**Who and why**
- For integrators who build robot welding cells for steel parts. They want a complete welding arm that they bolt down, connect and program.

**Product**
- A six-axis arc welding robot arm on its own pedestal, delivered with wire feeder and MIG torch.
- 300 a year.

**Performance**
- Reach 1.6 m from the turning axis of the base to the wrist centre.
- Payload 8 kg at the tool flange, torch included. Its centre lies up to 80 mm ahead of the flange and 50 mm off its axis.
- Base turns at least ±150°. Wrist bends at least 90° up and 130° down.
- Speeds at least: base 150°/s, shoulder and elbow 170°/s, wrist roll and bend 330°/s, tool twist 500°/s.
- Repeatability ±0.1 mm.
- Two-shift work, with long holds at full stretch.

**Welding**
- 350 A, 1.2 mm wire, shielding gas.
- The welding circuit must be insulated from the arm.
- A knocked torch must stop the robot.
- Contact tip, nozzle and torch cable are changed in the cell.

**Size and place**
- Complete mass up to 300 kg.
- Foot on the floor up to 650 × 550 mm. The arm's mounting face stands 600 to 800 mm above the floor, to suit fixture tables.
- Spatter, grinding dust, heat near the arc.
- Every axis must hold if power fails.

**Must mate with**
- Tools to ISO 9409-1-40-4-M6.
- A separate controller cabinet: 200 V servo supply, 47-contact shell 36 motor plug, 19-contact signal plug, 8-contact M12 plug.
- Welding source with a 13 mm twist-lock plug to EN 60974-12; 6 mm gas hose.

**Our shop**
- Milling, turning, sheet metal, welding, painting and assembly in house. Foundries, moulders, forges, gear cutters, heat treaters, platers and drive suppliers nearby.

# The design

The hardest case is the arm stretched out level with 8 kg on the flange, held there through a shift. It must be carried at rated motor torque, not at peak. Everything I put beyond the shoulder is paid for there, so the layout starts with that sum.

**What hangs on the shoulder**

I split the 1.6 m into a 160 mm forward offset of the shoulder, a 590 mm lower arm, and an elbow that rises 120 mm to an 840 mm forearm. Stretched, that gives 160 + 590 + √(120² + 840²) = 1,599 mm.

With estimated masses, the shoulder carries 18 kg × 0.3 m (lower arm), 19 × 0.62 (elbow with feeder), 7.5 × 1.2 (forearm), 2 × 1.44 (wrist) and 8 × 1.65 (payload). That is 42 kg·m, or about 415 N·m, before harness and torch cable. A 1,000 W motor through 145.6 to 1 at 80% gives 370 N·m and would overheat. A 1,500 W motor gives 556 N·m, within the reducer's 600.

Could the elbow motor stay low, driving through a parallel link? Motor and reducer weigh about 6.7 kg, so moving them saves 6.7 × 9.81 × 0.59 = 39 N·m. The shoulder has over 100 N·m to spare, and the link would cost more bearings and sweep the space that the cables need. The motor goes in the elbow.

The feeder could stand by the base, but then wire is pushed past every joint. On the elbow it costs 2.85 kg × 0.57 m, or 16 N·m, and leaves only the torch cable to push through. I accept that.

**Six drives**

- J1 has no weight to hold, only inertia. Its 750 W motor stands beside the axis and drives through 22 and 80 teeth, so the centre stays open for cables. It gives 225 N·m rated and 677 peak. With about 60 kg·m² at full stretch, it reaches 170°/s in roughly 0.3 s.
- J3 needs about 153 N·m. Its 650 W motor gives 226.
- J4 and J5 each see at most about 20 N·m, from 8 kg at 0.23 m plus the wrist. They give 33 and 21 N·m, so J5 is the tight one.
- J6 needs 8 × 9.81 × 0.05 = 4 N·m. Its reducer is rated at 7.

The three main axes use cycloidal reducers, whose own bearings carry the links. The wrist uses strain wave gears for their small size and low backlash. All are bought, as are the servo motors, each with a brake and an absolute encoder.

For J6 I weigh a motor in the fork with a bevel pair against a motor in the wrist. The bevels add backlash right at the tool. A 38 mm motor fits the wrist's 43 mm room and adds only 0.55 kg close to the J5 axis. The price is that its leads must cross J5. They do so in a 304 mm coil that winds like a clock spring. The 72 mm wrist head also needs a gear housing made to order.

**Castings and their joints**

At 300 a year, sand casting suits the twelve hollow or curved shapes. Die-casting tools would serve too few parts, and milling cannot reach inside a closed, curved arm. The castings get mostly 1.5° of draft, about 3 mm of stock on most machined faces, and openings that hold the cores.

Base and turret are iron: they sit low and want stiffness. From the lower arm outward the castings are aluminium A356. In iron, the lower arm alone would add about 14 kg at 0.3 m, or 41 N·m. The forearm tube is 82 mm across with a 6 mm wall at its slim part. About 65 N·m there on 25,400 mm³ is under 3 MPa, so casting thickness and stiffness set the wall, not strength.

Both hubs of the lower arm are bored in one set-up, so that J2 and J3 stay parallel. Nine M10 screws hold the shoulder hub. At about 50 kN each, a bare screw head would press on the aluminium with 470 MPa, and it yields near 200. A 4 mm hard steel plate under each group of three brings this to about 170 MPa. Friction then holds 9 × 50 kN × 0.15 × 0.045 m = 3,000 N·m, against a 1,500 N·m peak.

Each reducer's pilot centres its link. Coiled spring pins only clock it, so two sets of holes need not agree to hundredths.

The pedestal is welded from plate: two walls, each bent once, make a 542 × 358 mm column of 6 mm steel. The sheet brackets are laser-cut. Cable liners and most torch parts are turned.

**Getting 350 A past the joints**

The torch cable is 36 mm thick. The hollow J4 gear leaves a 24 mm way through its liner, so a cable inside the forearm would need a much larger gear. I lead it outside, arching from the feeder over a springy stay, with 800 mm free beyond. The cell's program must then keep J4 and J6 from winding it round the wrist.

The welding lead rises through J1's 40 mm liner with the harness, then runs outside along the lower arm to the feeder. The harness crosses J2 and J3 in a conduit with a loop at each, both still too tight.

Live parts stand on plastic. The feeder hangs on a 15 mm acetal block, the torch sits in a phenolic sleeve, and the lead leaves the turret through an acetal bush. Steel sleeves in the feeder's block let its screws clamp metal on metal, since acetal would creep and loosen them.

The shock sensor between flange and torch gives at 12 N·m and opens the stop circuit. Dowels at clamp and neck bring the wire back to its taught point after a change. The nozzle unscrews by hand. The torch cable pushes in without turning; a union nut holds it at the torch and a clamp screw at the feeder.

**Building it**

The base takes the turret with its J1 reducer, then the J1 and J2 drives and the lower arm. The elbow and the wrist are built on the bench and bolted on. The main harness follows, then covers, pedestal, feeder and torch. Two M12 threads on the turret take eye bolts for craning. The encoder battery comes out with its own lid, leaving the sockets in place.

**Against the brief**

- Reach: met, 1,599 mm, which is 1.6 m as rated.
- Payload: met for holding at rest, on motor torque, at J2, J3, J4 and J6, with 415 of 556, 153 of 226, 20 of 33 and 4 of 7 N·m. Not shown at J5, which has only about 1 N·m in hand on estimated masses, before the torch cable's pull. Its load must be worked out from weighed parts and the measured pull; above 21 N·m it needs a stronger motor, and above 22 a stronger reducer too. Its heating in motion is to be tested. Bearing moments, and reducer life in two-shift work, are to be confirmed with the suppliers.
- Travel: met. Base ±170° for ±150° asked; wrist 100° up and 150° down for 90° and 130°. At 150° the wrist body stays about 3 mm off the fork. With the torch fitted, the cell's program must keep it clear of the forearm when the wrist is folded back.
- Speeds: met on motor speed, at 170, 190, 190, 370, 375 and 600°/s against 150, 170, 170, 330, 330 and 500. J5 has none in hand beyond its 375: 6,000 rpm / 96.
- Repeatability and two-shift heating: to be tested.
- Cable life in two-shift work: missed, at the welding lead's elbow and both conduit loops.
- Mass: met, about 270 kg by estimate against 300, to be confirmed on the scales.
- Foot on the floor: met, 566 × 470 mm within 650 × 550; the base's connector box overhangs it at the back. Mounting face: met, 700 mm, between 600 and 800.
- Insulation: built in, to be tested. On the feeder's block, 42 mm of plastic surface separates live metal from the bracket. In air, the feeder's motor comes within about 8 mm of the bracket's nuts, a gap that grinding dust could bridge. The nuts must get an insulating cover, which isn't in the model yet.
- Torch knock: sensor fitted, to be tested.
- Holding without power: brakes on all six axes. J2's must hold about 415 / 145.6 = 2.9 N·m at the motor; to be tested.
- Changing tip, nozzle and torch cable in the cell: met, with an M6 screw-in tip, a hand-screwed nozzle and push-in cable pins.
- Flange, plugs and gas hose: met, with four M6 on a 40 mm circle, sockets of 47, 19 and 8 contacts, a 13 mm twist-lock socket and a 6 mm hose union.
- 350 A, 1.2 mm wire: bought parts rated for them; heating of lead and torch to be tested.
- Spatter, dust and heat: seals, felt ring and gasket fitted, to be tested.

The weakest point is cable life. I estimate that the welding lead flexes as on a 28 mm radius at the elbow, where 66 mm is usual. The conduit flexes as on 41 and 53 mm at its two loops, where 94 is usual. Both are inspection parts until a flex test says otherwise. Inspection isn't enough where broken strands carry 350 A and chafed wires 200 V: before release, the lead at the elbow and both conduit loops must be led wider, so that they flex as on at least 66 and 94 mm. Still to be worked out are the length of each loop and the places of its clips and glands, so that it clears arm, feeder and pedestal over the whole travel of J2 and J3. The model that follows doesn't have these wider loops.

One smaller trade-off and one open fault remain. A full-speed run into J1's end stop bends its soft pin, which is then renewed. Facing forward, the lower arm would meet the pedestal top at about 150°, and over the top's front corners, 425 mm out from J1's axis, at about 146°. J2's travel therefore ends at 144° at every heading, and the controller holds it to that. The front buffer is met only past 155°, so it doesn't guard the pedestal should that limit fail. The turret's front stop must therefore be moved, so that its buffer halts the arm before 146°.

design.py (build123d, millimetres) builds the pieces and their assembly, and ends with product, the parts list, where each made piece names the folder of its shop programs. Its other words: bodies: what moves as one, the first standing still; joins: how the copies of a body hold; joints: a tree, each at 0 in the pose drawn; couples: gears, screws, belts and cables; cables: drawn only; order: each copy with the way it comes from, and how far; show: about six seconds of the product at work; stands: false if it is held, hung or bolted down; mounted: what a wall, door or bench holds; yearly: how many are made in a year; spec: the ratings, loads, sizes and flows of such a product; drives: what moves each axis; tools: tool points with their payload; harnesses: wires and cables with their ends, holds and runs, cut to length; tolerances: datums, sizes and fits that matter, by piece. Part 1 of 6:

FILE: design.py
"""Six-axis arc welding robot of 1.6 m reach on its pedestal, with wire feeder and MIG torch."""

import functools
import math
from collections import namedtuple

from build123d import *


# Axes. Each link is drawn in its own frame: x forward, y to the robot's left, z up.
PEDESTAL_H = 700
SHOULDER_X, SHOULDER_Z = 160, 410
ARM_L = 590
ELBOW_RISE = 120
FOREARM_L = 840
WRIST_RISE = 50
FLANGE_X = 130
POSE = {"J1": -3.5, "J2": -5, "J3": 33, "J4": 9, "J5": 30, "J6": 15}
TRAVEL = {"J1": (-170, 170), "J2": (-90, 144), "J3": (-180, 85), "J4": (-180, 180), "J5": (-100, 150), "J6": (-360, 360)}

# Shop standards. An outline is a list of corners (u, v) or (u, v, radius).
DRAFT = 1.5
STOCK = 3
LEAD_IN = 0.5
PITCH = {3: 0.5, 4: 0.7, 5: 0.8, 6: 1, 8: 1.25, 10: 1.5, 12: 1.75, 16: 2, 20: 1.5, 22: 1, 24: 1.5, 25: 1.5, 30: 1.5, 36: 1.5}
CLEAR = {3: 3.4, 4: 4.5, 5: 5.5, 6: 6.6, 8: 9, 10: 11, 16: 18}
CAP_HEAD = {3: (5.5, 2.5), 4: (7, 3), 5: (8.5, 4), 6: (10, 5), 8: (13, 6), 10: (16, 8)}  # ISO 4762: head, key
HEX_HEAD = {8: (13, 5.3), 10: (16, 6.4), 16: (24, 10)}  # ISO 4017: flats, height
SUNK_HEAD = 2.24  # ISO 10642: head in diameters

# Pedestal
PEDESTAL_TOP = (-187, 382, -187, 187)
PEDESTAL_TOP_T = 19
PEDESTAL_BOX = (-168, 374, -179, 179)
PEDESTAL_WALL, PEDESTAL_BEND = 6, 8
PEDESTAL_FOOT, PEDESTAL_FOOT_T = (-180, 386, -235, 235), 15
ANCHOR_D, ANCHOR_EDGE = 18, 27
SPARE_HOLES = [(245, -140), (245, 140)]

# Base
BASE_SIDE, BASE_PLATE_T, BASE_SPOT_Z, BASE_BOLT_PITCH = 328, 20, 18, 280
BASE_R, BASE_WALL, BASE_TOP, BASE_BLEND = 150, 11, 150, 20
BASE_DECK = (74, 92)  # underside, seat of the reducer
REAR_X, REAR_HALF, REAR_TOP, REAR_WALL = -252, 88, 138, 10
REAR_WINDOW = (-66, 66, 13, 118, 6)
DOWEL_MOUTH = 15  # countersink by which the hanging arm finds its dowels
DUST_RING, DUST_GROOVE = (281, 291), 3
J1_DRAIN_TURN, J1_DRAIN_Z, J1_DRAIN_R = 60, 82, 38
EARTH_TERMINALS, BONDING_AT, TOOTHED_T = [(-72, -30), (-75, -12)], (-148, 110), 0.8
FLOOR_REBATE, FLOOR_SINK, FLOOR_T, FLOOR_PCD, FLOOR_SCREW_SPREAD = (292, 108), 3.5, 3, 300, 15  # the rebate is a square with round corners
TAPE_Z, TAPE_T, TAPE_ARC = (4, 64), 0.5, 288  # lines the cable room's wall but for the duct's mouth
LEAD_POST_AT, LEAD_POST_Z, LEAD_POST_D, LEAD_POST_TURN = (-92, 78), 42, 20, 12  # carries the welding lead's first clip
WELD_SOCKET_AT, WELD_SOCKET_Y, WELD_FLANGE, WELD_FLANGE_T, WELD_FLANGE_PITCH, WELD_BARREL = (-204, 42), 90, 48, 4, 36, (30, 24)  # on the connector box's left wall

# End stops, met 1 to 2 degrees past each end of the travel of J1 and J3, and past the rear end of J2's; J2's front stop is met past 155 degrees, as the pedestal ends that travel sooner
# J1's soft pin stands free in a pocket, and the dog meets it 32 above its seat: a run at full speed (260 J) bends it by 28 degrees under 17 kN, and it is renewed.
J1_STOP_X, J1_STOP_SEAT, J1_STOP_PIN, J1_STOP_SLEEVE, J1_STOP_BOSS, J1_STOP_POCKET, J1_DOG_HALF = -168, (74, 124), (20, 100), (19.5, 28, 50), 64, (52, 32), 12
J2_BUFFER, J2_BUFFER_Y, J2_PAD_HALF = (32, 16), -100, 21
REAR_STOP_X, REAR_STOP_Z, REAR_STOP_FACE = -40, 248, 62
FRONT_STOP_AT, FRONT_STOP_LEAN = (191, 270), 45
J3_BUFFER, J3_STOP_R, J3_STOP_W, J3_STOP_T, J3_STOP_HALF, J3_STOP_TURN, J3_STOP_SPREAD, J3_STOP_SINK = (20, 16), 113, 24, 20, 30, 230.5, 13, 8.5

# Turret
TURRET_FOOT = 152
TURRET_SKIRT = [(0, TURRET_FOOT - 6), (BASE_R, TURRET_FOOT - 6), (BASE_R, 200, 12), (112, 229, 60), (0, 234)]
PLINTH_TOP, PLINTH_REAR, PLINTH_HALF = 240, -190, 96
NECK_X, HOOD_HALF, HOOD_TOP, HOOD_WALL = 40, 79, 398, 4
NECK = [(NECK_X - STOCK, 190, 8), (128, 190, 8), (138, 270, 60), (195, 335, 8), (150, 450, 8), (85, 450, 8), (62, HOOD_TOP, 10), (NECK_X - STOCK, HOOD_TOP, 8)]
DRUM_R, DRUM_END, DRUM_LID_END = 97, 88, 126
FRONT_RIB_X = 200
HOSE_BOSS, HOSE_BOSS_Y = [(62, 178, 9), (146, 178, 9), (122, PLINTH_TOP + 6, 9), (62, PLINTH_TOP + 6, 9)], -166
HOSE_AT = (90, -140)
CONDUIT_BORE, CONDUIT_D = 20, 27
Gland = namedtuple("Gland", "angle leg heading")  # elbow fittings point the conduit away from the arm, so that it stands out in a loop at each joint; both loops are still too tight
GLANDS, GLAND_BEND_R, GLAND_BODY_D, GLAND_SOCKET = {"turret": Gland(90, 4, -55), "elbow": Gland(45, 22, 5)}, 24, 33, 14
BRACE_AT, BRACE_X = (-102, 214), 142  # capped thread for the brace that holds the folded arm in transport
LIFT_X, LIFT_Z, LIFT_PITCH, LIFT_FACE = 60, 470, 56, 50  # threads for two M12 eye bolts, over the folded arm's centre of mass
DRUM_BAND_R, DRUM_BAND_Y, DRUM_PAD_H = 94, -60, 6
SKIRT_CLIP, SKIRT_CLIP_Y = (-32, 196), -151
HOOD_EARS, HOOD_EAR = {(0, -87): -90, (0, 87): 90, (-198, -42): 180, (-198, 42): 180}, 8  # place and heading; the rear ones stand clear of the arm's sweep
HOOD_SCREWS, HOOD_GASKET = list(HOOD_EARS), (12, 3)  # foam 4 thick, squeezed by a quarter
NAME_PLATE, NAME_PLATE_AT = (96, 58, 1), (-125, 345)
LEAD_X, LEAD_BLOCK_W, LEAD_BLOCK_H, LEAD_BLOCK_Y, LEAD_D = -154, 44, 28, (-80, -56), 13.5
NECK_ROOM = [(50, 206, 8), (118, 206, 8), (128, 274, 50), (176, 334, 8), (130, 388, 8), (50, 388, 8)]
NECK_WINDOW, HOSE_TUNNEL = (-24, 58, 256, 378, 10), (72, 110, 190, 232, 8)
DRUM_BORE, DRUM_SCREW_PCD, HOOD_DRAINS = 168, 180, [(-168, -44), (-168, 44)]

# Lower arm: rows of height, rear edge, front edge, ridge x and y, and where and how round the front is crowned
CASE_SEAT_Y, ARM_INNER_Y, ARM_PARTING_Y, CARRIER_Y, HUB_FACE_Y = -80, -82, -94, -115, -145
ARM_ROWS = [(-50, -76, 56, -48, -153, -128, 30), (0, -95, 88, -62, -172, -148, 20), (50, -113, 68, -67, -186, -156, 36), (100, -128, 34, -68, -194, -152, 60),
            (160, -141, 7, -69, -198, -144, 85), (230, -149, -7, -70, -198, -140, 90), (300, -150, -9, -69, -198, -140, 90), (370, -144, -4, -65, -198, -140, 90),
            (440, -131, 8, -58, -196, -140, 90), (500, -114, 23, -51, -190, -136, 70), (550, -95, 38, -46, -178, -132, 50), (590, -75, 44, -41, -164, -128, 40),
            (622, -54, 36, -28, -150, -122, 30)]
ARM_WALL, ARM_RIDGE = 7, 34
SHOULDER_HUB = [(0, -79), (96.5, -79), (97, ARM_PARTING_Y), (96.5, -112, 4), (92, -117, 4), (90, HUB_FACE_Y, 10), (0, HUB_FACE_Y)]
ELBOW_HUB = [(0, -79), (79.5, -79), (80, ARM_PARTING_Y), (79.5, -106, 4), (75, -111, 4), (73, -130, 8), (62, HUB_FACE_Y, 5), (0, HUB_FACE_Y)]
LOWER_MOUTH = [(-66, 160, 24), (-66, 20, 120), (-40, -100), (125, -100), (125, -8)]
UPPER_MOUTH = [(-58, 425, 17), (75, 545), (75, 670), (-30, 670), (-52, 590, 120)]
ARM_DIMPLE = [(6, 104, 3), (40, 82, 3), (22, 114, 3)]
ARM_KNOB, ARM_KNOB_R = (3, 448), 12
ARM_CLIPS, ARM_CLIP_Y = [(-57, 178), (-50, 400)], -200
ARM_ROOM = slice(3, 10)  # the rows between which the arm is hollow
SHOULDER_POCKET, ELBOW_POCKET, POCKET_Y = [(14, 0, 9), (41, -45, 8), (72, 0, 46), (41, 45, 8)], [(11, 0, 8), (32, -38, 7), (61, 0, 38), (32, 38, 7)], -131
LOAD_PLATES, LOAD_PLATE_T = {"J2": (22, 35), "J3": (18, 38)}, 4  # width and half angle of the hard plates that spread the carrier screws' load on the casting
HUB_PORT_R, HUB_PORT_TURNS, HUB_PORT_SLANT = 27, {"J2": 200, "J3": 150}, 28  # grease outlets
ARM_DRAINS = [(-48, 114), (-42, 456)]
TIE_STRIP_SEATS = [((-43, 51), 98), ((-2, ARM_L - 37), 247)]

# Elbow housing; its deck slopes down to the rear
DECK_Z, DECK_SLOPE = 133, 18
ELBOW_REAR, NOSE_X, NOSE_HALF, NOSE_TOP = -92, 208, 60, 178
NOSE_RIM_X, NOSE_RIM = 184, 3.5
ZERO_LUG_R, ZERO_LUG_HALF, NOSE_LUG_L = 69, 11, 10  # the lugs of the J4 zero marks, on the nose and on the tube
ELBOW_WEB_Y, ELBOW_FAR_Y, ELBOW_WALL = -48, 61, 7
ELBOW_WEB = [(ELBOW_REAR, 98, 10), (ELBOW_REAR, -8, 40), (-50, -74, 55), (44, -74, 45), (68, -39, 25), (186, -20, 14), (192, 75, 30), (192, 146, 10), (63, 146, 10)]
ELBOW_BAND = [(ELBOW_REAR - STOCK, 106, 7), (ELBOW_REAR - STOCK, 42, 7), (-40, 42, 7), (-20, 80, 7), (46, 80, 7), (46, 107, 3), (150, 107, 7), (150, 186, 7)]
BARREL_X = 72
LAMP_AT, ELBOW_HOSE_AT, ELBOW_BOSS_AT, ELBOW_BOSS_Y = (120, 124), (154, 18), (117, 6), -76
HOSE_GUARD = {-38: [(172.5, -13, 3), (182.5, -13, 3), (189, 62, 3), (172.5, 62, 3)], -72: [(174, -11, 3), (181.5, -11, 3), (185, 34, 3), (174, 34, 3)]}
LAMP_PAD_D, LAMP_PAD_T = 32, 11
STAY_X = 177
TOP_COVER, COVER_WALL, COVER_RIM = (-32, 150, -51, 51), 4, 5
HUMP = [(13, -19), (30, 42, 12), (142, 10, 8), (146, -19)]
HUMP_HALF, HUMP_STEP, HUMP_STEP_H = 40, (-24, 34, -35, 35, 9), 13
DECK_T, DECK_HATCH = 14, (-16, 136, -37, 37, 10)
TOP_COVER_SCREWS = [(u, y) for u in (-25, 45, 143) for y in (-44.5, 44.5)]
SIDE_HATCH = [(-57, 62, 14), (-57, -24, 16), (-40, -50, 16), (38, -50, 16), (58, -14, 10), (98, -7, 8), (98, 25, 4), (165, 25, 6), (165, 112, 6), (72, 112, 20)]
SIDE_COVER = [(-82, 78, 26), (-82, -10, 40), (-47, -70, 48), (42, -70, 40), (66, -35, 20), (176, -16, 22), (188, 143, 22), (76, 143, 30)]
SIDE_COVER_H, SIDE_COVER_SCREWS = 31, [(-76, 50), (-62, -33), (0, -64), (120, -19.5), (176, 62), (125, 137), (0, 105)]
FEEDER_GLAND_AT = (0, 62)
ELBOW_LUGS, ELBOW_LUG, FRONT_STUMP_X, LOW_STUMP_Z = {(199, 17): 0, (110, -46): -90, (-70, 125): 108}, (18, 14), 190, -35  # place and heading of the lugs that hold it on the mill

# Forearm tube: radius at each station along J4
TUBE_START, TUBE_SEAT, TUBE_FLANGE, TUBE_END = 210, 220, 231, 622
TUBE_PROFILE = [(50, TUBE_FLANGE + 2), (44, 360, 600), (41, 470, 600), (41, TUBE_END - 5)]
TUBE_RING_R, TUBE_PLATE_T = 56, 10
FLUTE_FLOORS, FLUTE_WIDTHS, FLUTE_L = (40, 43.3), (21, 14), 160  # a straight driver runs down each flute
TUBE_ROOM = [(35.5, TUBE_FLANGE), (38, 340, 300), (35, 470, 300), (35, 530, 100), (31, 590, 60), (27, 606, 10)]
TUBE_SPIGOT, TUBE_SPIGOT_L, TUBE_PCD, TUBE_SCREW_SPREAD, FORK_SCREW_PITCH = 66, 4, 94, 7, 66
TUBE_DOWEL_AT, FORK_DOWEL_AT = (0, 43), (20, 33)
BACK_FACE_D, BACK_FACE_W, BACK_FACE_PCDS = 50, 4, (131, 127)  # seats of the screw heads behind the two flanges
BACK_FACE_STOCK = 2  # both flanges are cast so much thicker, so that these seats clean up

# Fork, from J5
FORK_ROOT, FORK_HALF, FORK_R = TUBE_END - FOREARM_L, 41, 44
CHEEK_IN, CHEEK_NEAR, CHEEK_FAR, SLOT_X = 28, -48, 54, -95
CHEEK = [(-188, -FORK_HALF, 38), (-50, -FORK_HALF, 60), (-25, -FORK_R, 60), (FORK_R, -FORK_R, 43), (FORK_R, FORK_R, 43), (-25, FORK_R, 60), (-50, FORK_HALF, 60), (-188, FORK_HALF, 38)]
FORK_DOME = [(-182, -31, 30), (-36, -31, 14), (-18, -41, 30), (41, -41, 40), (41, 41, 40), (-18, 41, 30), (-36, 31, 14), (-182, 31, 30)]
FORK_DOME_H = 22
FORK_COVER_SCREWS = [(x, z) for x in (-143, -46) for z in (-35.5, 35.5)]
CABLE_GROOVE, CABLE_GROOVE_Y = (-178, 0, -24, 24, 20), -36
BULKHEAD_T, BULKHEAD_DEPTH, BULKHEAD_PCD, ROOT_BORE, CHEEK_CLIP_AT = 2, 8.5, 58, 50, (-56, -9)
FORK_EYE_X = -195  # thread for a user's cable support

# Wrist, from J5
WRIST_HALF, WRIST_HUB_R, WRIST_REAR = 26, 36, -22
HUB_STEP_Y, HUB_STEP_R = -4, 32.5
HEAD_SIDE, HEAD_CORNER, HEAD_START, HEAD_SEAM, HEAD_END = 72, 11, 61, 72, 92
HEAD_SCREW_PITCH = 57
RELIEF_R, RELIEF_SPAN = 45.7, (32, 62)  # flats that face the cheeks at the end of the travel of J5, and stay 3 off them
HEAD_BEVEL = 4  # keeps the flange off the back of the fork at the other end of the travel of J5

# Servo motors: flange side and thickness, pilot, bolt circle, screw, shaft and its length, lengths of stator, brake and encoder, key, mass
Servo = namedtuple("Servo", "side flange pilot pcd screw shaft shaft_l stator brake encoder key grams")
SERVOS = {1500: Servo(100, 10, 80, 115, 6, 19, 40, 94, 28, 24, 6, 5400), 750: Servo(80, 8, 70, 90, 5, 19, 35, 88, 32, 26, 6, 3100), 650: Servo(80, 8, 70, 90, 5, 14, 35, 70, 26, 22, 5, 2700),
          200: Servo(60, 7, 50, 70, 4, 11, 27, 56, 26, 23, 0, 1300), 100: Servo(38, 6, 30, 45, 3, 8, 27, 42, 20, 16, 0, 550)}
MOTORS = {"J1": 750, "J2": 1500, "J3": 650, "J4": 200, "J5": 100, "J6": 100}
SHAFT_COLLAR = 5
RATED_RPM, OVERLOAD = 3000, 3  # top speed is 5000 rpm, and 6000 for the 100 W motors

# Cycloidal reducers, from the carrier's face: flange and body diameters, the flange's two faces, length, carrier, both bolt rings, bore
Cycloid = namedtuple("Cycloid", "flange body top seat length carrier pcd count screw carrier_pcd carrier_screw spread clock bore")
CYCLOIDS = {"J1": Cycloid(222, 182, 36, 60, 68, 150, 204, 8, 10, 122, 10, 20, 0, 75), "J2": Cycloid(183, 152, 16, 35, 69.5, 140, 168, 16, 8, 90, 10, 22, 20, 30),
            "J3": Cycloid(133, 113, 17, 35, 62, 94, 123, 16, 5, 72, 8, 24, 90, 25)}
CARRIER_PILOT, HUB_PLAY = 4, 3
RATIOS = {"J1": 32.54, "J2": 145.6, "J3": 137, "J4": 50, "J5": 80, "J6": 50}
REDUCER_TORQUES = {"J1": (490, 1225), "J2": (600, 1500), "J3": (245, 612), "J4": (39, 98), "J5": (22, 43), "J6": (7, 23)}  # rated and peak, N m
CYCLOID_EFFICIENCY, WAVE_EFFICIENCY = 0.8, 0.7
SLIP = 0.03  # what comes off a pilot that slides into its H7 seat
BEARING_FLOAT = 0.5  # a ball bearing is pressed on its shaft, and its outer ring slides in an H7 seat that is so much deeper
CARRIER_DOWELS = {"J1": (8, 122, 1, 180), "J2": (8, 56, 3, 0), "J3": (6, 47, 3, 0)}  # size, circle, number, angle from the first group of screws
OUTPUT_DOWELS = {"J4": (4, 28.5, 15), "J5": (4, 15.5, 90), "J6": (3, 10.5, 90)}  # size, radius, angle
SPRING_PIN_BORES = {3: 1.9, 4: 2.5, 6: 3.8, 8: 5}  # ISO 8750, as fitted; the reducers' dowels are coiled spring pins, which give where the holes of link and reducer differ
ZERO_D, ZERO_DEPTH = 4, 7

# O-rings, squeezed by a fifth in a groove and by a quarter under a face
CORD, GROOVE_DEPTH, GROOVE_W, FACE_GAP = 2, 1.6, 2.7, 1.5
CARRIER_RINGS = {"J1": 90, "J2": 34, "J3": 34}  # these keep the grease from the carriers' screws
SLEEVE_GROOVE_Z = 9

# J1 drive
MODULE, GEAR_TEETH, PINION_TEETH, BACKLASH = 2, 80, 22, 0.1
J1_MOTOR_X, J1_MOTOR_Z, J1_MOTOR_WELL, PINION_WELL = -MODULE * (GEAR_TEETH + PINION_TEETH) / 2, 205, 92, (54, 158)
GEAR_Z, GEAR_W, GEAR_PILOT, GEAR_PCD, GEAR_BORE = 170, 16, 92, 80, 54
GEAR_ROOM_D, GEAR_ROOM_TOP, GEAR_ROOM_RIM, J1_MOTOR_TAP = 172, 194, 189, 9.5
GEAR_BEARING, SLEEVE_SEAL = (60, 78, 10), (50, 72, 8)
PINION_L, PINION_W, PINION_HUB = 30.5, 18, 34
SLEEVE_BORE, SLEEVE_FLANGE, SLEEVE_FLANGE_T, SLEEVE_PCD, SLEEVE_L = 44, 70, 5, 60, 150
J1_LINER_BORE, J1_LINER_MOUTH, J1_LINER_LIP, J1_LINER_TAIL = 40, 54, 8, 7
BASE_BRACKET_AT, TURRET_BRACKET_AT = (-108, 16), (-29, 0)

# J2 and J3 drives: motor seat, floor of the reducer's bore, shaft seal
MOTOR_SEAT_Y, GREASE_FLOOR_Y = {"J2": -26, "J3": -34}, {"J2": -43.5, "J3": -50}
INPUT_SEALS = {"J2": (30, 47, 7), "J3": (25, 40, 7)}
INPUT_GEAR_L = 62

# Strain wave units, from the output's face: output, body and flange diameters, where the body starts, the flange's faces, rear diameter and end, both bolt rings
Wave = namedtuple("Wave", "output body flange nose front back rear length pcd count screw output_pcd output_count output_screw")
WAVES = {"J4": Wave(76, 90, 115, 4, 12, 21, 90, 48.5, 102, 12, 4, 57, 12, 4), "J5": Wave(46, 62, 76, 15.5, 28, 34, 56, 37, 69, 8, 3, 31, 6, 4),
         "J6": Wave(30, 50, 64, 3.5, 31, 37, 50, 37, 57, 6, 3, 17, 6, 4)}

# Belts, 3 mm pitch: teeth of the motor pulley, the driven pulley and the belt, and the distance between the axes
BELTS = {"J4": (40, 60, 87, 54.66), "J5": (20, 24, 116, 140.99)}
BELT_PITCH, BELT_W, PULLEY_HUB_L, PULLEY_FACE, PULLEY_RIM = 3, 9, 7.5, 10.3, 1.2
PULLEY_W = PULLEY_FACE + 2 * PULLEY_RIM

# J4 drive
J4_SEAT_X, J4_WALL_X, J4_INPUT_X, J4_MOTOR_X = NOSE_X - WAVES["J4"].back, 171, 153.5, 131
J4_MOTOR_Z = ELBOW_RISE - BELTS["J4"][3]
J4_INPUT_D, J4_INPUT_PCD, J4_BORE, J4_PULLEY_SEAT = 42, 35.5, 29, 3
J4_BELT_X = J4_INPUT_X + J4_PULLEY_SEAT - PULLEY_W / 2
J4_DISC_D, J4_LINER, J4_LINER_END, LINER_COLLAR, LINER_COLLAR_T = 103, (24, 28), 140, 36, 2
J4_BRACKET_T, J4_BRACKET_SCREWS = 4, [(114, 17), (114, 118.5)]

# J5 and J6 drives
J5_OUTPUT_Y, J5_WEB_Y, J5_MOTOR_X, J5_PLATE_Y, J5_PULLEY_Y = 12, 4, -round(BELTS["J5"][3]), 43, 50
J5_PLATE, J5_PLATE_T, J5_PLATE_PITCH, J5_WINDOW = (-37, 37, -22, 22, 12), 4, 58, (-23, 23, -21, 21, 6)
WRIST_BEARING, WRIST_ROOM_D = (30, 42, 7), 39
TRUNNION_PILOT, TRUNNION_FLANGE, TRUNNION_T, TRUNNION_PCD, TRUNNION_BORE = 44, 60, 4, 52, 23
J5_LINER, J5_LINER_COLLAR, J5_LINER_Y = (18, 22), 40, (-62.5, -18, -14)  # its tip and the two faces of its collar
J5_LINER_MOUTH, J5_FINGER_X, J5_FINGER_TURN, J5_FINGER_EYE = -40.5, 8, 130, (-54.5, 3.5)  # beyond its mouth the liner is cut away to a finger, with an eye for a tie
J5_DOWEL_L = 35  # the J5 dowel reaches back through the liner's collar and drives it
J6_LEADS_D, J6_LEADS_Y = 4.8, -59
J6_CAM_END, J6_SET_SCREW_Z = 22, 27
J6_OUTPUT_X, J6_ROOM = 115, 43
J6_MOTOR_X = J6_OUTPUT_X - WAVES["J6"].length
FLANGE_D, FLANGE_PCD, FLANGE_RECESS, FLANGE_RECESS_L = 50, 40, 25, 10.5  # ISO 9409-1-40-4-M6; 6.5 of the recess are clear over the output screws' heads

# Shock sensor and torch
ADAPTER_D, ADAPTER_L, ADAPTER_SPIGOT_L, SENSOR_PCD, SENSOR_END, SENSOR_NOSE_PCD = 78, 18, 5.5, 69, 215, 36
TORCH_BACK, TORCH_LEAN, TORCH_L, TORCH_CORE_D, TORCH_D, TORCH_SLEEVE_L = 59, 15, 150, 28, 44, 126
NECK_D, NECK_WALL, NECK_SOCKET, NECK_RUNS, NECK_BEND, NECK_BEND_R = 16, 3, 22, (46, 26), 31, 60
NECK_PLAY, NECK_GROOVE_Z, NECK_TAP, NECK_SLEEVE_BORE, NECK_SLEEVE_D = 0.1, 130.5, 18, 15.5, 19
NECK_LEAD_L, NECK_LEAD_ANGLE = 1.5, 30  # lead-in on which the neck enters its O-ring
TAIL_Z, TAIL_THREAD, TAIL_TAP, TAIL_SLOT, TAIL_GROOVE_Z, TORCH_SLEEVE_START = 10, 24, 12, (4, 3), 28, 26  # the torch body's socket for the cable
POWER_PIN_D, POWER_PIN_L, POWER_COLLAR, FERRULE_L = 16, 24, (22, 4), 16  # the cable ends in a plain brass pin on both sides
CONE_D, CONE_L, CONE_TAPER, CONE_COLLAR, CONE_COLLAR_Z = 23, 14, 10, 33, (151, 155)  # the neck's cone carries the welding current
NUT_THREAD, NUT_TAP, NUT_D, NUT_Z, NUT_GRIP_D, NUT_GRIP_Z = 36, 13, 40, (139, 158), 46, (122, 162)
KEY_D, NECK_KEY_X, CLAMP_KEY_X, SLEEVE_COLLAR, SLEEVE_COLLAR_T = 3, 14.5, -25.5, 54, 5  # dowels that bring neck and torch back to the taught wire point
HOLDER_FLATS, GAS_PORT_Z, INSULATOR_LIP, DIFFUSER_RIM = 16, 11, 1.5, 9
HOLDER_L, HOLDER_STUD, HOLDER_COLLAR, TIP_L, TIP_STUD, WIRE_LINER = 22, 15, 18, 22, 7, (1.8, 4)
NOZZLE_D, NOZZLE_THREAD, NOZZLE_TAP, NOZZLE_L, NOZZLE_CONE, INSULATOR_L, INSULATOR_COLLAR = 26, 22, 22, 62, 20, 24, 4
CLAMP_T, CLAMP_REACH, CLAMP_SCREWS, CLAMP_SCREW_X = 24, 60, [(-35, -13), (-35, 13)], 30
CLAMP = [(-44, -22, 5), (-14, -29, 30), (14, -29, 20), (24, -13, 6), (38, -13, 3), (38, 13, 3), (24, 13, 6), (14, 29, 20), (-14, 29, 30), (-44, 22, 5)]
TORCH_CABLE_D, GUARDS = 36, {"torch": (126, 82, 14), "feeder": (336, 40, 18)}  # radius, arc and coils of the guard spring at each end
GUARD_SWING = {"torch": -88, "feeder": 60}

# Wire feeder on the deck, and the stay of the torch cable
WIRE_Z, INLET_END, FEEDER_REAR, FEEDER_FRONT, GRIP_END, FEEDER_SIDE = 155, -238, -190, 70, 225, -35
INSULATOR, INSULATOR_T, FEEDER_BRACKET_T, FEEDER_BEND = (-88, -32, 44, 137, 6), 15, 6, 10
# The insulator's screws clamp steel on steel, through sleeves that are pressed into it and carry it like dowels
INSULATOR_SLEEVE, INSULATOR_PLATE, INSULATOR_PLATE_T = (8.5, 14), (-24, 24, -11, 11, 4), 3
INSULATOR_X, INSULATOR_PITCH, INSULATOR_ROWS = (INSULATOR[0] + INSULATOR[1]) / 2, 28, (58, 123)
FEEDER_FOOT_SCREWS = [(u, y) for u in (-76, -50) for y in (-22, 28)]
FEEDER_LEG_SCREWS, FEEDER_SCREWS = ([(INSULATOR_X + side * INSULATOR_PITCH / 2, z) for side in (-1, 1)] for z in INSULATOR_ROWS)
LUG_TURN, LUG_CLIP_AT, LUG_ARM_T = -5, (14, -62, -6), 8  # the welding lead is clipped to the feeder just before its lug
JAW_X, JAW_Y, JAW_T, JAW_SLIT, JAW_SCREW = 47, -30, 12, 1.5, (58, -22)  # the feeder's slit clamp for the cable's pin
STAY_PAD_Z, STAY_HALF, STAY_FOOT_T, STAY_JAW, STAY_Y, STAY_D = 183, 14, 12, 20, 85, 10
STAY_FOOT = [(-28, 0, 1), (STAY_Y + 17, 0, 2), (STAY_Y + 17, STAY_JAW, 2), (STAY_Y - 8, STAY_JAW, 6), (STAY_Y - 20, STAY_FOOT_T, 20), (-28, STAY_FOOT_T, 2)]
STAY_CLAMP_SCREWS = [(-7, STAY_Y + 10.5), (7, STAY_Y + 10.5)]
STAY_RUNS, STAY_BENDS, STAY_BEND_R = (39, 282, 72), (20, -24), 50
STAY_FLAT, STAY_FLAT_L, STAY_NECK_L, STAY_EYE, STAY_EYE_BACK = (19.6, 4), 22, 12, 10, 10  # the rod's end is flattened and pierced for the tie
STAY_TIE_W, STAY_TIE_T, STAY_TIE_R, STAY_TIE_RISE, STAY_CABLE_RISE = 7.6, 1.8, 5, 7.8, (STAY_FLAT[0] + TORCH_CABLE_D) / 2


# ---------------------------------------------------------------- outlines and features

WAYS = {"+X": Vector(1, 0, 0), "-X": Vector(-1, 0, 0), "+Y": Vector(0, 1, 0), "-Y": Vector(0, -1, 0), "+Z": Vector(0, 0, 1), "-Z": Vector(0, 0, -1)}
CUT = Mode.SUBTRACT


def spot(axis, at, u, v):
    """The point at a station of an axis; u and v are the other two coordinates in their order."""
    return Vector({"X": (at, u, v), "Y": (u, at, v), "Z": (u, v, at)}[axis[-1]])


def seats(way, at, points=((0, 0),)):
    """Places on a face that looks the given way."""
    return [Plane(spot(way, at, *p), x_dir=(0, 1, 0) if "X" in way else (1, 0, 0), z_dir=WAYS[way]).location for p in points]


def seat(way, at, point=(0, 0)):
    return seats(way, at, [point])[0]


def polar(r, angle, centre=(0, 0)):
    return centre[0] + r * math.cos(math.radians(angle)), centre[1] + r * math.sin(math.radians(angle))


def ring(pcd, count, start=0, centre=(0, 0)):
    return [polar(pcd / 2, start + 360 * k / count, centre) for k in range(count)]


def grid(us, vs):
    return [(u, v) for u in us for v in vs]


def oblong(u0, u1, v0, v1, r=0):
    return [(u0, v0, r), (u1, v0, r), (u1, v1, r), (u0, v1, r)]


def square(side, r=0, centre=(0, 0)):
    return oblong(centre[0] - side / 2, centre[0] + side / 2, centre[1] - side / 2, centre[1] + side / 2, r)


def bends(corners):
    """Each corner with the ways in and out, its turn (left is positive) and its radius."""
    points = [Vector(*c[:2]) for c in corners]
    for k, p in enumerate(points):
        a, b = (p - points[k - 1]).normalized(), (points[(k + 1) % len(points)] - p).normalized()
        yield p, a, b, math.atan2(a.cross(b).Z, a.dot(b)), corners[k][2] if len(corners[k]) > 2 else 0


def inset(corners, by):
    """The outline that runs parallel inside this one."""
    hand = math.copysign(1, sum(bend[3] for bend in bends(corners)))
    moved = []
    for p, a, b, turn, r in bends(corners):
        q = p + Vector(0, 0, hand).cross((a + b).normalized()) * (by / math.cos(turn / 2))
        moved.append((q.X, q.Y, r and max(r - by * math.copysign(1, turn * hand), 0.3)))
    return moved


def arcs(corners):
    """Start, middle and end of each corner's arc."""
    for p, a, b, turn, r in bends(corners):
        reach = r * math.tan(abs(turn) / 2)
        yield p - a * reach, p + (b - a).normalized() * (r / math.cos(turn / 2) - r) if r else p, p + b * reach


def outline(corners, place):
    rounds, edges = [[place(p.X, p.Y) for p in arc] for arc in arcs(corners)], []
    for (start, middle, end), following in zip(rounds, rounds[1:] + rounds[:1]):
        if (end - start).length > 1e-6:
            edges.append(Edge.make_three_point_arc(start, middle, end))
        if (following[0] - end).length > 1e-6:
            edges.append(Edge.make_line(end, following[0]))
    return Wire(edges)


def sketch(axis, at, corners):
    return Face(outline(corners, lambda u, v: spot(axis, at, u, v)))


def prism(axis, start, end, corners, mode=Mode.ADD):
    """An outline extruded along an axis."""
    return extrude(sketch(axis, start, corners), end - start, dir=WAYS["+" + axis], mode=mode)


def drafted(axis, start, end, corners, edge=0, mode=Mode.ADD, draft=DRAFT):
    """An outline drawn from the parting with draft, its far edge rounded."""
    top = inset(corners, abs(end - start) * math.tan(math.radians(draft)))
    solid = Solid.make_loft([outline(corners, lambda u, v: spot(axis, start, u, v)), outline(top, lambda u, v: spot(axis, end, u, v))], ruled=True)
    if edge:
        solid = solid.fillet(edge, [e for e in solid.edges() if abs(e.center().dot(WAYS["+" + axis]) - end) < 1e-4])
    return add(solid, mode=mode)


def both_sides(near, far, corners, edge=0, mode=Mode.ADD):
    """A side outline drawn both ways from a parting on y = 0."""
    drafted("Y", 0, near, corners, edge, mode)
    drafted("Y", 0, far, corners, edge, mode)


def blend(body, radius):
    """Fillets the inside corners of a casting."""
    normals = {}
    for face in body.faces():
        for edge in face.edges():
            normals.setdefault(edge, []).append(face.normal_at(edge @ 0.5))
    fillet([edge for edge, sides in normals.items() if sides[0].dot(sides[-1]) < 0.99 and body.part.is_inside(edge @ 0.5 + (sides[0] - sides[-1]).normalized() * 0.05)], radius)


def turned(axis, profile, centre=(0, 0), mode=Mode.ADD):
    """A profile of (radius, station) revolved about an axis."""
    section = Face(outline(profile, lambda r, at: spot(axis, at, centre[0], centre[1] - r)))
    return revolve(section, Axis(spot(axis, 0, *centre), WAYS["+" + axis]), mode=mode)


def rod(axis, start, end, d, centre=(0, 0), mode=Mode.ADD):
    return turned(axis, oblong(0, d / 2, start, end), centre, mode)


def bore(axis, mouth, floor, d, centre=(0, 0)):
    """A seat with a lead-in at its mouth."""
    lead = math.copysign(LEAD_IN, floor - mouth)
    turned(axis, [(0, mouth), (d / 2 + LEAD_IN, mouth), (d / 2, mouth + lead), (d / 2, floor), (0, floor)], centre, CUT)


def faced(way, at, corners=None):
    """A machined face: takes off the stock that stands beyond it."""
    prism(way[1], at, at + int(way[0] + "12"), corners or square(2000), CUT)


def drilled(places, d, depth):
    with Locations(*places):
        Cylinder(d / 2, depth, align=(Align.CENTER, Align.CENTER, Align.MAX), mode=CUT)


def tapped(places, size, depth):
    """Blind threads over a drilled run-out; a through thread is drilled at its major diameter."""
    drilled(places, size, depth)
    drilled(places, size - PITCH[size], depth + 3 * PITCH[size])


def reamed(places, d, depth):
    """Blind H7 holes over a drilled run-out."""
    drilled(places, d, depth)
    drilled(places, d - 0.2, depth + 1)


def sector(middle, width, half, r):
    """A stretch of a ring about the origin, to both sides of +u."""
    inner, outer, slope = middle - width / 2, middle + width / 2, math.radians(half)
    crown = [(radius / math.cos(slope), 0, radius - (r + 0.5) / math.tan(slope)) for radius in (inner, outer)]
    return [(*polar(inner, -half), r), (*polar(outer, -half), r), crown[1], (*polar(outer, half), r), (*polar(inner, half), r), crown[0]]


def slot(centre, length, width):
    """A slot that runs along v."""
    return oblong(centre[0] - width / 2, centre[0] + width / 2, centre[1] - length / 2, centre[1] + length / 2, width / 2)


def turn_by(corners, angle, centre=(0, 0)):
    return [(*polar(math.hypot(u, v), angle + math.degrees(math.atan2(v, u)), centre), *r) for u, v, *r in corners]


def polygon(across_flats, sides, r=0):
    return [(*p, r) for p in ring(across_flats / math.cos(math.pi / sides), sides, 180 / sides)]


def gear_face(teeth):
    """Involute teeth of 20 degrees, the first on +x."""
    pitch = MODULE * teeth / 2
    base, root, tip = pitch * math.cos(math.radians(20)), pitch - 1.25 * MODULE, pitch + MODULE

    def involute(r):
        return math.degrees(math.tan(math.acos(base / r)) - math.acos(base / r))

    low = max(base, root)
    flank = [(r, math.degrees((math.pi * MODULE / 2 - BACKLASH) / 2 / pitch) + involute(pitch) - involute(r)) for r in (low + (tip - low) * k / 4 for k in range(5))]
    edges, foot = [], flank[0][1]
    for k in range(teeth):
        mid, step = 360 * k / teeth, 360 / teeth
        for side in (-1, 1):
            edges.append(Edge.make_spline([Vector(polar(r, mid + side * half)) for r, half in flank]))
            if low > root:
                edges.append(Edge.make_line(polar(root, mid + side * foot), polar(low, mid + side * foot)))
        edges.append(Edge.make_three_point_arc(polar(tip, mid - flank[-1][1]), polar(tip, mid), polar(tip, mid + flank[-1][1])))
        edges.append(Edge.make_three_point_arc(polar(root, mid + foot), polar(root, mid + step / 2), polar(root, mid + step - foot)))
    return Face(Wire(edges))


def bent_path(runs, angles, radius):
    """The centre line of a rod that starts along +z and bends toward +x, and the place at its end."""
    place, edges = Location(), []
    for run, angle in zip(runs, (*angles, 0)):
        edges.append(Edge.make_line(place.position, (place := place * Pos(0, 0, run)).position))
        if angle:
            r = math.copysign(radius, angle)
            start, middle, place = (place * Pos(r, 0, 0) * Rot(0, angle * k / 2, 0) * Pos(-r, 0, 0) for k in range(3))
            edges.append(Edge.make_three_point_arc(start.position, middle.position, place.position))
    return Wire(edges), place


# A sheet piece has a flat panel and flaps; a flap hinges at a point of the panel, heads away from it and folds up.
Panel = namedtuple("Panel", "corners holes cuts", defaults=((), ()))
Flap = namedtuple("Flap", "at heading width angle panel")
Sheet = namedtuple("Sheet", "thickness panel flaps radius", defaults=((), 0))


def flap_place(sheet, flap):
    """The underside of a flap, where its bend ends."""
    reach = sheet.radius + sheet.thickness
    return Pos(*flap.at, reach) * Rot(0, 0, flap.heading) * Rot(0, -flap.angle, 0) * Pos(0, 0, -reach)


def holes(d, points):
    return [(*p, d) for p in points]


def folded(sheet):
    with BuildPart() as part:
        for place, panel in [(Location(), sheet.panel)] + [(flap_place(sheet, flap), flap.panel) for flap in sheet.flaps]:
            up = Plane(place).z_dir
            extrude(place * sketch("Z", 0, panel.corners), sheet.thickness, dir=up)
            for cut in panel.cuts:
                extrude(place * sketch("Z", 0, cut), sheet.thickness, dir=up, mode=CUT)
            for u, v, d in panel.holes:
                drilled([place * Pos(u, v, sheet.thickness)], d, sheet.thickness)
        for flap in sheet.flaps:
            hinge = Pos(*flap.at) * Rot(0, 0, flap.heading)
            revolve(hinge * sketch("X", 0, oblong(-flap.width / 2, flap.width / 2, 0, sheet.thickness)), Axis((0, 0, sheet.radius + sheet.thickness), (0, -1, 0)).located(hinge), flap.angle)
    return part.part


# ---------------------------------------------------------------- hole patterns and sheet pieces

SHOULDER = (SHOULDER_X, SHOULDER_Z)
J4_AXIS, J6_AXIS = (0, ELBOW_RISE), (0, WRIST_RISE)


def corners_of(pitch, centre=(0, 0)):
    return [c[:2] for c in square(pitch, 0, centre)]


def case_ring(joint, centre=(0, 0)):
    unit = CYCLOIDS[joint]
    return ring(unit.pcd, unit.count, 180 / unit.count, centre)


def carrier_ring(joint, centre=(0, 0), clock=None):
    """Three groups of three screws."""
    unit = CYCLOIDS[joint]
    return [p for step in (-unit.spread, 0, unit.spread) for p in ring(unit.carrier_pcd, 3, (unit.clock if clock is None else clock) + step, centre)]


def carrier_dowels(joint, centre=(0, 0), clock=None):
    _, pcd, count, start = CARRIER_DOWELS[joint]
    return ring(pcd, count, (CYCLOIDS[joint].clock if clock is None else clock) + start, centre)


def output_dowel(joint):
    return [polar(*OUTPUT_DOWELS[joint][1:])]


def motor_ring(joint, centre=(0, 0)):
    return ring(SERVOS[MOTORS[joint]].pcd, 4, 45, centre)


def wave_ring(joint, centre=(0, 0)):
    return ring(WAVES[joint].pcd, WAVES[joint].count, 0, centre)


def output_ring(joint, centre=(0, 0)):
    return ring(WAVES[joint].output_pcd, WAVES[joint].output_count, 0, centre)


BASE_BOLTS, BASE_DOWELS = corners_of(BASE_BOLT_PITCH), [(108, -148), (108, 148)]
PLATE_SCREWS, LID_SCREWS = grid((-74, 74), (14, 67)), grid((-74, 74), (86, 120))
SOCKETS = {"motor": (-36, 43, 50), "signal": (46, 54, 30), "feeder": (16, 30, 16), "gas": (11, 64, 12)}  # y, z, barrel
MOTOR_FLANGE, MOTOR_FLANGE_PITCH = 63.5, 49.2  # MIL-DTL-5015 box receptacle, shell 36
SOCKET_SCREWS = corners_of(MOTOR_FLANGE_PITCH, SOCKETS["motor"][:2])
EARTH_AT = (54, 23)
WELD_SOCKET_SCREWS, WELD_PAD_TOP = corners_of(WELD_FLANGE_PITCH, WELD_SOCKET_AT), WELD_SOCKET_AT[1] + WELD_FLANGE / 2 + 3
WELD_PAD = oblong(WELD_SOCKET_AT[0] - WELD_FLANGE / 2 - 4, WELD_SOCKET_AT[0] + WELD_FLANGE / 2 + 4, REAR_HALF - REAR_WALL, WELD_SOCKET_Y + STOCK + 1, 5)
FLOOR_SCREWS = [p for side in (-1, 1) for p in ring(FLOOR_PCD, 4, 45 + side * FLOOR_SCREW_SPREAD)]
BOARD_SIZE, BOARD_Z, BOARD_HOLES, BOARD_GAP = (116, 38, 1.6), 97, grid((-53, 53), (-14, 14)), 12
CELL_AT, CELL_HOLDER_HOLES = (-44, 8.5), [(2.75, 6), (49.25, -6)]
TUBE_SCREWS = [p for side in (-1, 1) for p in ring(TUBE_PCD, 4, 45 + side * TUBE_SCREW_SPREAD)]
LEAD_BLOCK_SCREWS = grid((LEAD_X - 15, LEAD_X + 15), (-64,))
STAY_SCREWS = grid((STAY_X,), (-17, 17))
J5_PLATE_SCREWS = grid((J5_MOTOR_X - J5_PLATE_PITCH / 2, J5_MOTOR_X + J5_PLATE_PITCH / 2), (0,))
HUBS = {"J2": (0, 0), "J3": (0, ARM_L)}
J3_STOP_HOLES = [polar(J3_STOP_R, turn) for turn in (-J3_STOP_SPREAD, 0, J3_STOP_SPREAD)]
J3_STOP_SCREWS = turn_by(J3_STOP_HOLES, J3_STOP_TURN, HUBS["J3"])
J3_STOP_OUTLINE = sector(J3_STOP_R, J3_STOP_W, J3_STOP_HALF, 1.5)
J3_STOP_PAD = turn_by(sector(J3_STOP_R, J3_STOP_W + 2, J3_STOP_SPREAD + 6, 6), J3_STOP_TURN, HUBS["J3"])
J3_STOP_ENDS = [Rot(0, 0, side * J3_STOP_HALF) * seat(face, 0, (J3_STOP_R, J3_STOP_T / 2)) for side, face in ((1, "+Y"), (-1, "-Y"))]
J2_STOPS = [seat("+Z", REAR_STOP_Z, (REAR_STOP_X, J2_BUFFER_Y)), Pos(spot("Y", 0, *FRONT_STOP_AT)) * Rot(0, 90 - FRONT_STOP_LEAN, 0) * Rot(DRAFT, 0, 0) * Pos(0, J2_BUFFER_Y, 0)]
LIFT_EYES, BULKHEAD_SCREWS = grid((LIFT_X,), (-LIFT_PITCH / 2, LIFT_PITCH / 2)), ring(BULKHEAD_PCD, 2)
BRACKET_HOLES, STRIP_HOLES = grid((-14,), (-12, 12)), [(0, 0), (11, 0)]
BASE_BRACKET = Pos(*BASE_BRACKET_AT, BASE_DECK[0]) * Rot(180, 0, 90)
BASE_PAD = oblong(BASE_BRACKET_AT[0] - 23, -68, BASE_BRACKET_AT[1] - 6, BASE_BRACKET_AT[1] + 27, 9)
TURRET_BRACKET = Pos(*TURRET_BRACKET_AT, PLINTH_TOP)
TIE_STRIPS = [seat("-Y", HUB_FACE_Y, point) * Rot(0, 0, heading) for point, heading in TIE_STRIP_SEATS]
NAME_PLATE_SEAT = Pos(0, -HOOD_HALF, PLINTH_TOP - STOCK) * Rot(90 - 1.1, 0, 0) * Pos(NAME_PLATE_AT[0], NAME_PLATE_AT[1] - PLINTH_TOP + STOCK)
NAME_PLATE_HOLES = grid((6 - NAME_PLATE[0] / 2, NAME_PLATE[0] / 2 - 6), (6 - NAME_PLATE[1] / 2, NAME_PLATE[1] / 2 - 6))


def radial(centre, y, turn, r):
    """A place on a drum whose axis runs along y, turned forward from the top."""
    return Pos(spot("Y", y, *centre)) * Rot(0, turn, 0) * Pos(0, 0, r)


# Grease ports, M10 x 1: the place on the skin and the depth of the drilling. Grease goes in on each reducer's motor side, and comes out on its carrier's side.
TURRET_PORTS = [(Rot(0, 0, turn) * seat("+Y", BASE_R, (0, 182)), 68) for turn in (0, -45)] + [(radial(SHOULDER, -44, 0, DRUM_R + DRUM_PAD_H - 1), 34), (radial(SHOULDER, -44, 112.5, DRUM_R - 0.8), 28)]
BASE_PORTS = [(Rot(0, 0, J1_DRAIN_TURN) * seat("+X", BASE_R + 0.8, (0, J1_DRAIN_Z)), BASE_R + 4 - J1_DRAIN_R)]
HUB_PORTS = [(seat("-Y", HUB_FACE_Y, polar(HUB_PORT_R, turn, HUBS[joint])) * Rot(0, 0, turn), 12) for joint, turn in HUB_PORT_TURNS.items()]
HUB_DRILLINGS = [port * Pos(2, 0, 0) * Rot(0, HUB_PORT_SLANT, 0) for port, _ in HUB_PORTS]
ELBOW_PORTS = [(radial((0, 0), -50, turn, 78), 26) for turn in (157.5, 202.5)]
WELL_DRAIN = Rot(0, 0, 120) * seat("+X", BASE_R + 0.5, (0, BASE_DECK[1] + 1.5))

# Zero marks: at the zero of each axis two reamed holes lie in one plane, one on each side of the joint, and take a setting gauge.
ZERO_MARKS = {"Base": [seat("+Y", BASE_R, (0, BASE_TOP - 8))], "Turret": [seat("+Y", BASE_R, (0, TURRET_FOOT + 8)), radial(SHOULDER, CASE_SEAT_Y + 8, 45, DRUM_BAND_R)],
              "Lower arm": [radial(HUBS["J2"], ARM_INNER_Y - 8, 45, 97), radial(HUBS["J3"], ARM_INNER_Y - 8, 67.5, 80)],
              "Elbow housing": [radial((0, 0), CASE_SEAT_Y + 8, 67.5, 78), seat("+Z", ELBOW_RISE + ZERO_LUG_R, (NOSE_X - NOSE_LUG_L / 2, 0))], "Forearm tube": [seat("+Z", ZERO_LUG_R, (TUBE_SEAT, 0))],
              "Fork": [seat("-Z", -FORK_R - 1, (0, -CHEEK_IN - 8))], "Wrist body": [seat("-Z", -HUB_STEP_R, (0, 8 - WRIST_HALF))],
              "Wrist head": [seat("-Z", -HEAD_SIDE / 2, (HEAD_END - 4.5, 0))], "Tool flange": [seat("-Y", -FLANGE_D / 2, (0, 5))]}


def load_plate(joint):
    unit = CYCLOIDS[joint]
    screws = [polar(unit.carrier_pcd / 2, turn) for turn in (-unit.spread, 0, unit.spread)]
    return Sheet(LOAD_PLATE_T, Panel(sector(unit.carrier_pcd / 2, *LOAD_PLATES[joint], 5), holes(CLEAR[unit.carrier_screw], screws)))


WALL_H = PEDESTAL_H - PEDESTAL_TOP_T - PEDESTAL_FOOT_T
WALL_LONG, WALL_SHORT = (PEDESTAL_BOX[1] - PEDESTAL_BOX[0] - PEDESTAL_BEND - PEDESTAL_WALL, PEDESTAL_BOX[3] - PEDESTAL_BOX[2] - PEDESTAL_BEND - 2 * PEDESTAL_WALL)
J4_FOLD = ELBOW_FAR_Y - J4_BRACKET_T
J4_FOOT_SLOTS = [(J4_MOTOR_X - J4_BRACKET_T - x, J4_MOTOR_Z - z) for x, z in J4_BRACKET_SCREWS]
FEEDER_FOLD = FEEDER_SIDE - INSULATOR_T + FEEDER_BEND
SHEETS = {
    "pedestal wall": Sheet(PEDESTAL_WALL, Panel(oblong(0, WALL_LONG, -WALL_H / 2, WALL_H / 2)), [Flap((WALL_LONG, 0), 0, WALL_H, 90, Panel(oblong(0, WALL_SHORT, -WALL_H / 2, WALL_H / 2)))], PEDESTAL_BEND),
    "pedestal foot": Sheet(PEDESTAL_FOOT_T, Panel(oblong(*PEDESTAL_FOOT, 10), holes(ANCHOR_D, [c[:2] for c in inset(oblong(*PEDESTAL_FOOT), ANCHOR_EDGE)]), [inset(oblong(*PEDESTAL_BOX, 70), 40)])),
    "base floor": Sheet(FLOOR_T, Panel(inset(square(*FLOOR_REBATE), 0.5), holes(CLEAR[4], FLOOR_SCREWS))),
    "connector plate": Sheet(3, Panel(oblong(-81, 81, 5, 76, 3), holes(CLEAR[5], PLATE_SCREWS) + [(y, z, d + 0.5) for y, z, d in SOCKETS.values()] + holes(5, [EARTH_AT]) + holes(4, SOCKET_SCREWS))),
    "battery lid": Sheet(3, Panel(oblong(-81, 81, 76.5, 129, 3), holes(CLEAR[5], LID_SCREWS) + holes(CLEAR[3], [(u, BOARD_Z + v) for u, v in BOARD_HOLES]))),
    "name plate": Sheet(NAME_PLATE[2], Panel(oblong(-NAME_PLATE[0] / 2, NAME_PLATE[0] / 2, -NAME_PLATE[1] / 2, NAME_PLATE[1] / 2, 3), holes(CLEAR[3], NAME_PLATE_HOLES))),
    "harness bracket": Sheet(2, Panel([(-22, -20, 4), (0, -20), (0, 20), (-22, 20, 4)], holes(CLEAR[5], BRACKET_HOLES)),
                             [Flap((0, 0), 0, 40, 90, Panel([(0, -20), (60, -20, 4), (60, 20, 4), (0, 20)], (), [oblong(42, 54, v - 3, v + 3, 1) for v in (-10, 10)]))], 2),
    "tie strip": Sheet(2, Panel([(-7, -8, 3), (150, -8), (150, -12, 2), (156, -12, 2), (156, 12, 2), (150, 12, 2), (150, 8), (-7, 8, 3)], holes(CLEAR[4], STRIP_HOLES))),
    **{f"{joint} load plate": load_plate(joint) for joint in HUBS},
    "J4 motor bracket": Sheet(J4_BRACKET_T, Panel([(-33, 33, 4), (-33, -36), (33, -36), (33, -33, 2), (J4_FOLD, -33), (J4_FOLD, 33)], holes(4, motor_ring("J4")) + [(0, 0, SERVOS[200].pilot + 0.3)]),
                              [Flap((J4_FOLD, 0), 0, 66, 90, Panel([(0, -33), (5, -33, 2), (5, -59.5, 3), (25, -59.5, 3), (25, 55, 3), (5, 55, 3), (5, 33, 2), (0, 33)], (), [slot(p, 6.5, CLEAR[4]) for p in J4_FOOT_SLOTS])),
                               Flap((0, -36), -90, 12, 90, Panel([(0, -6), (46, -6), (46, -10, 2), (58, -10, 2), (58, 10, 2), (46, 10, 2), (46, 6), (0, 6)]))], J4_BRACKET_T),
    "J5 motor plate": Sheet(J5_PLATE_T, Panel(oblong(*J5_PLATE), holes(3, motor_ring("J5")) + [(0, 0, SERVOS[100].pilot + 0.3)], [turn_by(slot((0, side * J5_PLATE_PITCH / 2), 7, CLEAR[4]), 90) for side in (-1, 1)])),
    "fork bulkhead": Sheet(BULKHEAD_T, Panel(square(TUBE_SPIGOT - 0.6, TUBE_SPIGOT / 2 - 0.3), [(0, 0, 16.3)] + holes(CLEAR[3], BULKHEAD_SCREWS))),
    "feeder bracket": Sheet(FEEDER_BRACKET_T, Panel([(-90, FEEDER_FOLD), (-36, FEEDER_FOLD), (-36, 42, 5), (-90, 42, 5)], holes(CLEAR[6], FEEDER_FOOT_SCREWS)),
                            [Flap((-63, FEEDER_FOLD), -90, 54, 90, Panel([(0, -27), (54, -27, 6), (54, 27, 6), (0, 27)], holes(CLEAR[8], [(w - FEEDER_BRACKET_T - FEEDER_BEND, u + 63) for u, w in FEEDER_LEG_SCREWS])))],
                            FEEDER_BEND),
    "feeder insulator": Sheet(INSULATOR_T, Panel(oblong(*INSULATOR), holes(INSULATOR_SLEEVE[1], FEEDER_LEG_SCREWS + FEEDER_SCREWS))),
    "insulator plate": Sheet(INSULATOR_PLATE_T, Panel(oblong(*INSULATOR_PLATE), holes(CLEAR[8], ring(INSULATOR_PITCH, 2)))),
    "torch bracket": Sheet(5, Panel([(-27, -27, 26), (36, -27), (36, 27), (-27, 27, 26)], holes(CLEAR[5], ring(SENSOR_NOSE_PCD, 4, 45)) + holes(4, ring(SENSOR_NOSE_PCD, 2))),
                           [Flap((36, 0), 0, 54, TORCH_LEAN, Panel([(0, -27), (35, -27, 4), (35, 27, 4), (0, 27)], holes(CLEAR[6], [(CLAMP_REACH + u, v) for u, v in CLAMP_SCREWS])))], 5),
}


# ---------------------------------------------------------------- outer bodies of the castings, with their machining stock

@functools.cache
def base_body():
    toe = BASE_R + BASE_BLEND + 3
    with BuildPart() as cove:
        turned("Z", [(0, 10), (toe, 10), (toe, BASE_PLATE_T - 0.3), (BASE_R + 2, BASE_PLATE_T, BASE_BLEND), (BASE_R, BASE_PLATE_T + 2 * BASE_BLEND), (0, BASE_PLATE_T + 2 * BASE_BLEND)])
        drafted("Z", 0, BASE_TOP, square(BASE_SIDE - 3), mode=Mode.INTERSECT)
    with BuildPart() as body:
        drafted("Z", -STOCK, BASE_PLATE_T, square(BASE_SIDE, 14), 3)
        turned("Z", [(0, 10), (BASE_R + 10, 10), (BASE_R + 10, BASE_PLATE_T - 0.5), (BASE_R + 2, BASE_PLATE_T + 1, 8), (BASE_R - 1, BASE_TOP + STOCK), (0, BASE_TOP + STOCK)])
        drafted("Z", -STOCK, REAR_TOP, oblong(REAR_X - 6, -100, -REAR_HALF, REAR_HALF, 9), 3)
        blend(body, 5)
        add(cove.part)
        drafted("Z", -STOCK, WELD_PAD_TOP, WELD_PAD, 2)
    return body.part


@functools.cache
def turret_body():
    with BuildPart() as body:
        turned("Z", TURRET_SKIRT)
        prism("X", -200, 200, [(-160, TURRET_FOOT - 2.4), (0, TURRET_FOOT - 5.5), (160, TURRET_FOOT - 2.4), (0, 0)], CUT)
        both_sides(-PLINTH_HALF, PLINTH_HALF, [(PLINTH_REAR - 3, 212, 10), (-140, 176, 20), (50, 176, 8), (50, PLINTH_TOP + 7, 8), (PLINTH_REAR - 3, PLINTH_TOP + 7, 8)], 4)
        both_sides(-HOOD_HALF + 2, HOOD_HALF - 2, NECK, 5)
        turned("Y", [(0, CASE_SEAT_Y - STOCK), (DRUM_BAND_R - 0.6, CASE_SEAT_Y - STOCK), (DRUM_R - 1.5, 0), (DRUM_R - 3.5, DRUM_END), (0, DRUM_END)], SHOULDER)
        blend(body, 6)
        turned("Y", [(0, DRUM_BAND_Y), (DRUM_R - 1.3, DRUM_BAND_Y), (DRUM_R, 0), (DRUM_R - 2, DRUM_END + STOCK), (0, DRUM_END + STOCK)], SHOULDER)
        both_sides(DRUM_BAND_Y + 2, 6, oblong(SHOULDER_X - 14, SHOULDER_X + 14, SHOULDER_Z + DRUM_R - 10, SHOULDER_Z + DRUM_R + DRUM_PAD_H, 4), 2)
        both_sides(-47, 47, oblong(NECK_X + 2, 100, HOOD_TOP - 12, LIFT_Z + 4, 5), 3)
        both_sides(-55, 55, oblong(PLINTH_REAR - 19, PLINTH_REAR + 10, PLINTH_TOP - 18, PLINTH_TOP + 5, 5), 3)
        drafted("Y", -40, HOSE_BOSS_Y, HOSE_BOSS, 5)
        drafted("Y", -60, J2_BUFFER_Y - J2_PAD_HALF, oblong(REAR_STOP_X - J2_PAD_HALF, REAR_STOP_X + J2_PAD_HALF, 190, REAR_STOP_Z + 5, 7), 4)
        drafted("Y", 0, J2_BUFFER_Y - J2_PAD_HALF + 1, turn_by([(0, -J2_PAD_HALF - 2, 7), (0, J2_PAD_HALF, 7)], FRONT_STOP_LEAN, FRONT_STOP_AT) + [(116, 286, 7), (116, 238, 7), (191, 238, 10)], 3)
        drafted("Y", 0, BRACE_AT[0] - 19, oblong(100, BRACE_X + 5, BRACE_AT[1] - 20, BRACE_AT[1] + 36, 7), 4)
        turned("Y", [(0, -125), (12, -125), (10, SKIRT_CLIP_Y - 2), (0, SKIRT_CLIP_Y - 2)], SKIRT_CLIP)
        both_sides(-J1_DOG_HALF, J1_DOG_HALF, [(120, 156, 4), (178, 156, 4), (178, 178, 4), (152, 190, 12), (158, 255, 30), (196, 262, 5), (FRONT_RIB_X, 335, 4), (120, 335, 4)], 3)  # front rib and J1 stop dog
    return body.part


@functools.cache
def hood_body():
    with BuildPart() as body:
        drafted("Z", PLINTH_TOP - STOCK, HOOD_TOP, oblong(PLINTH_REAR, NECK_X + 25, -HOOD_HALF, HOOD_HALF, 12), 6, draft=1.1)
        for screw, heading in HOOD_EARS.items():
            drafted("Z", PLINTH_TOP - STOCK, PLINTH_TOP + HOOD_EAR, turn_by(oblong(-17, 8, -10, 10, 6), heading, screw))
        blend(body, 2)
    return body.part
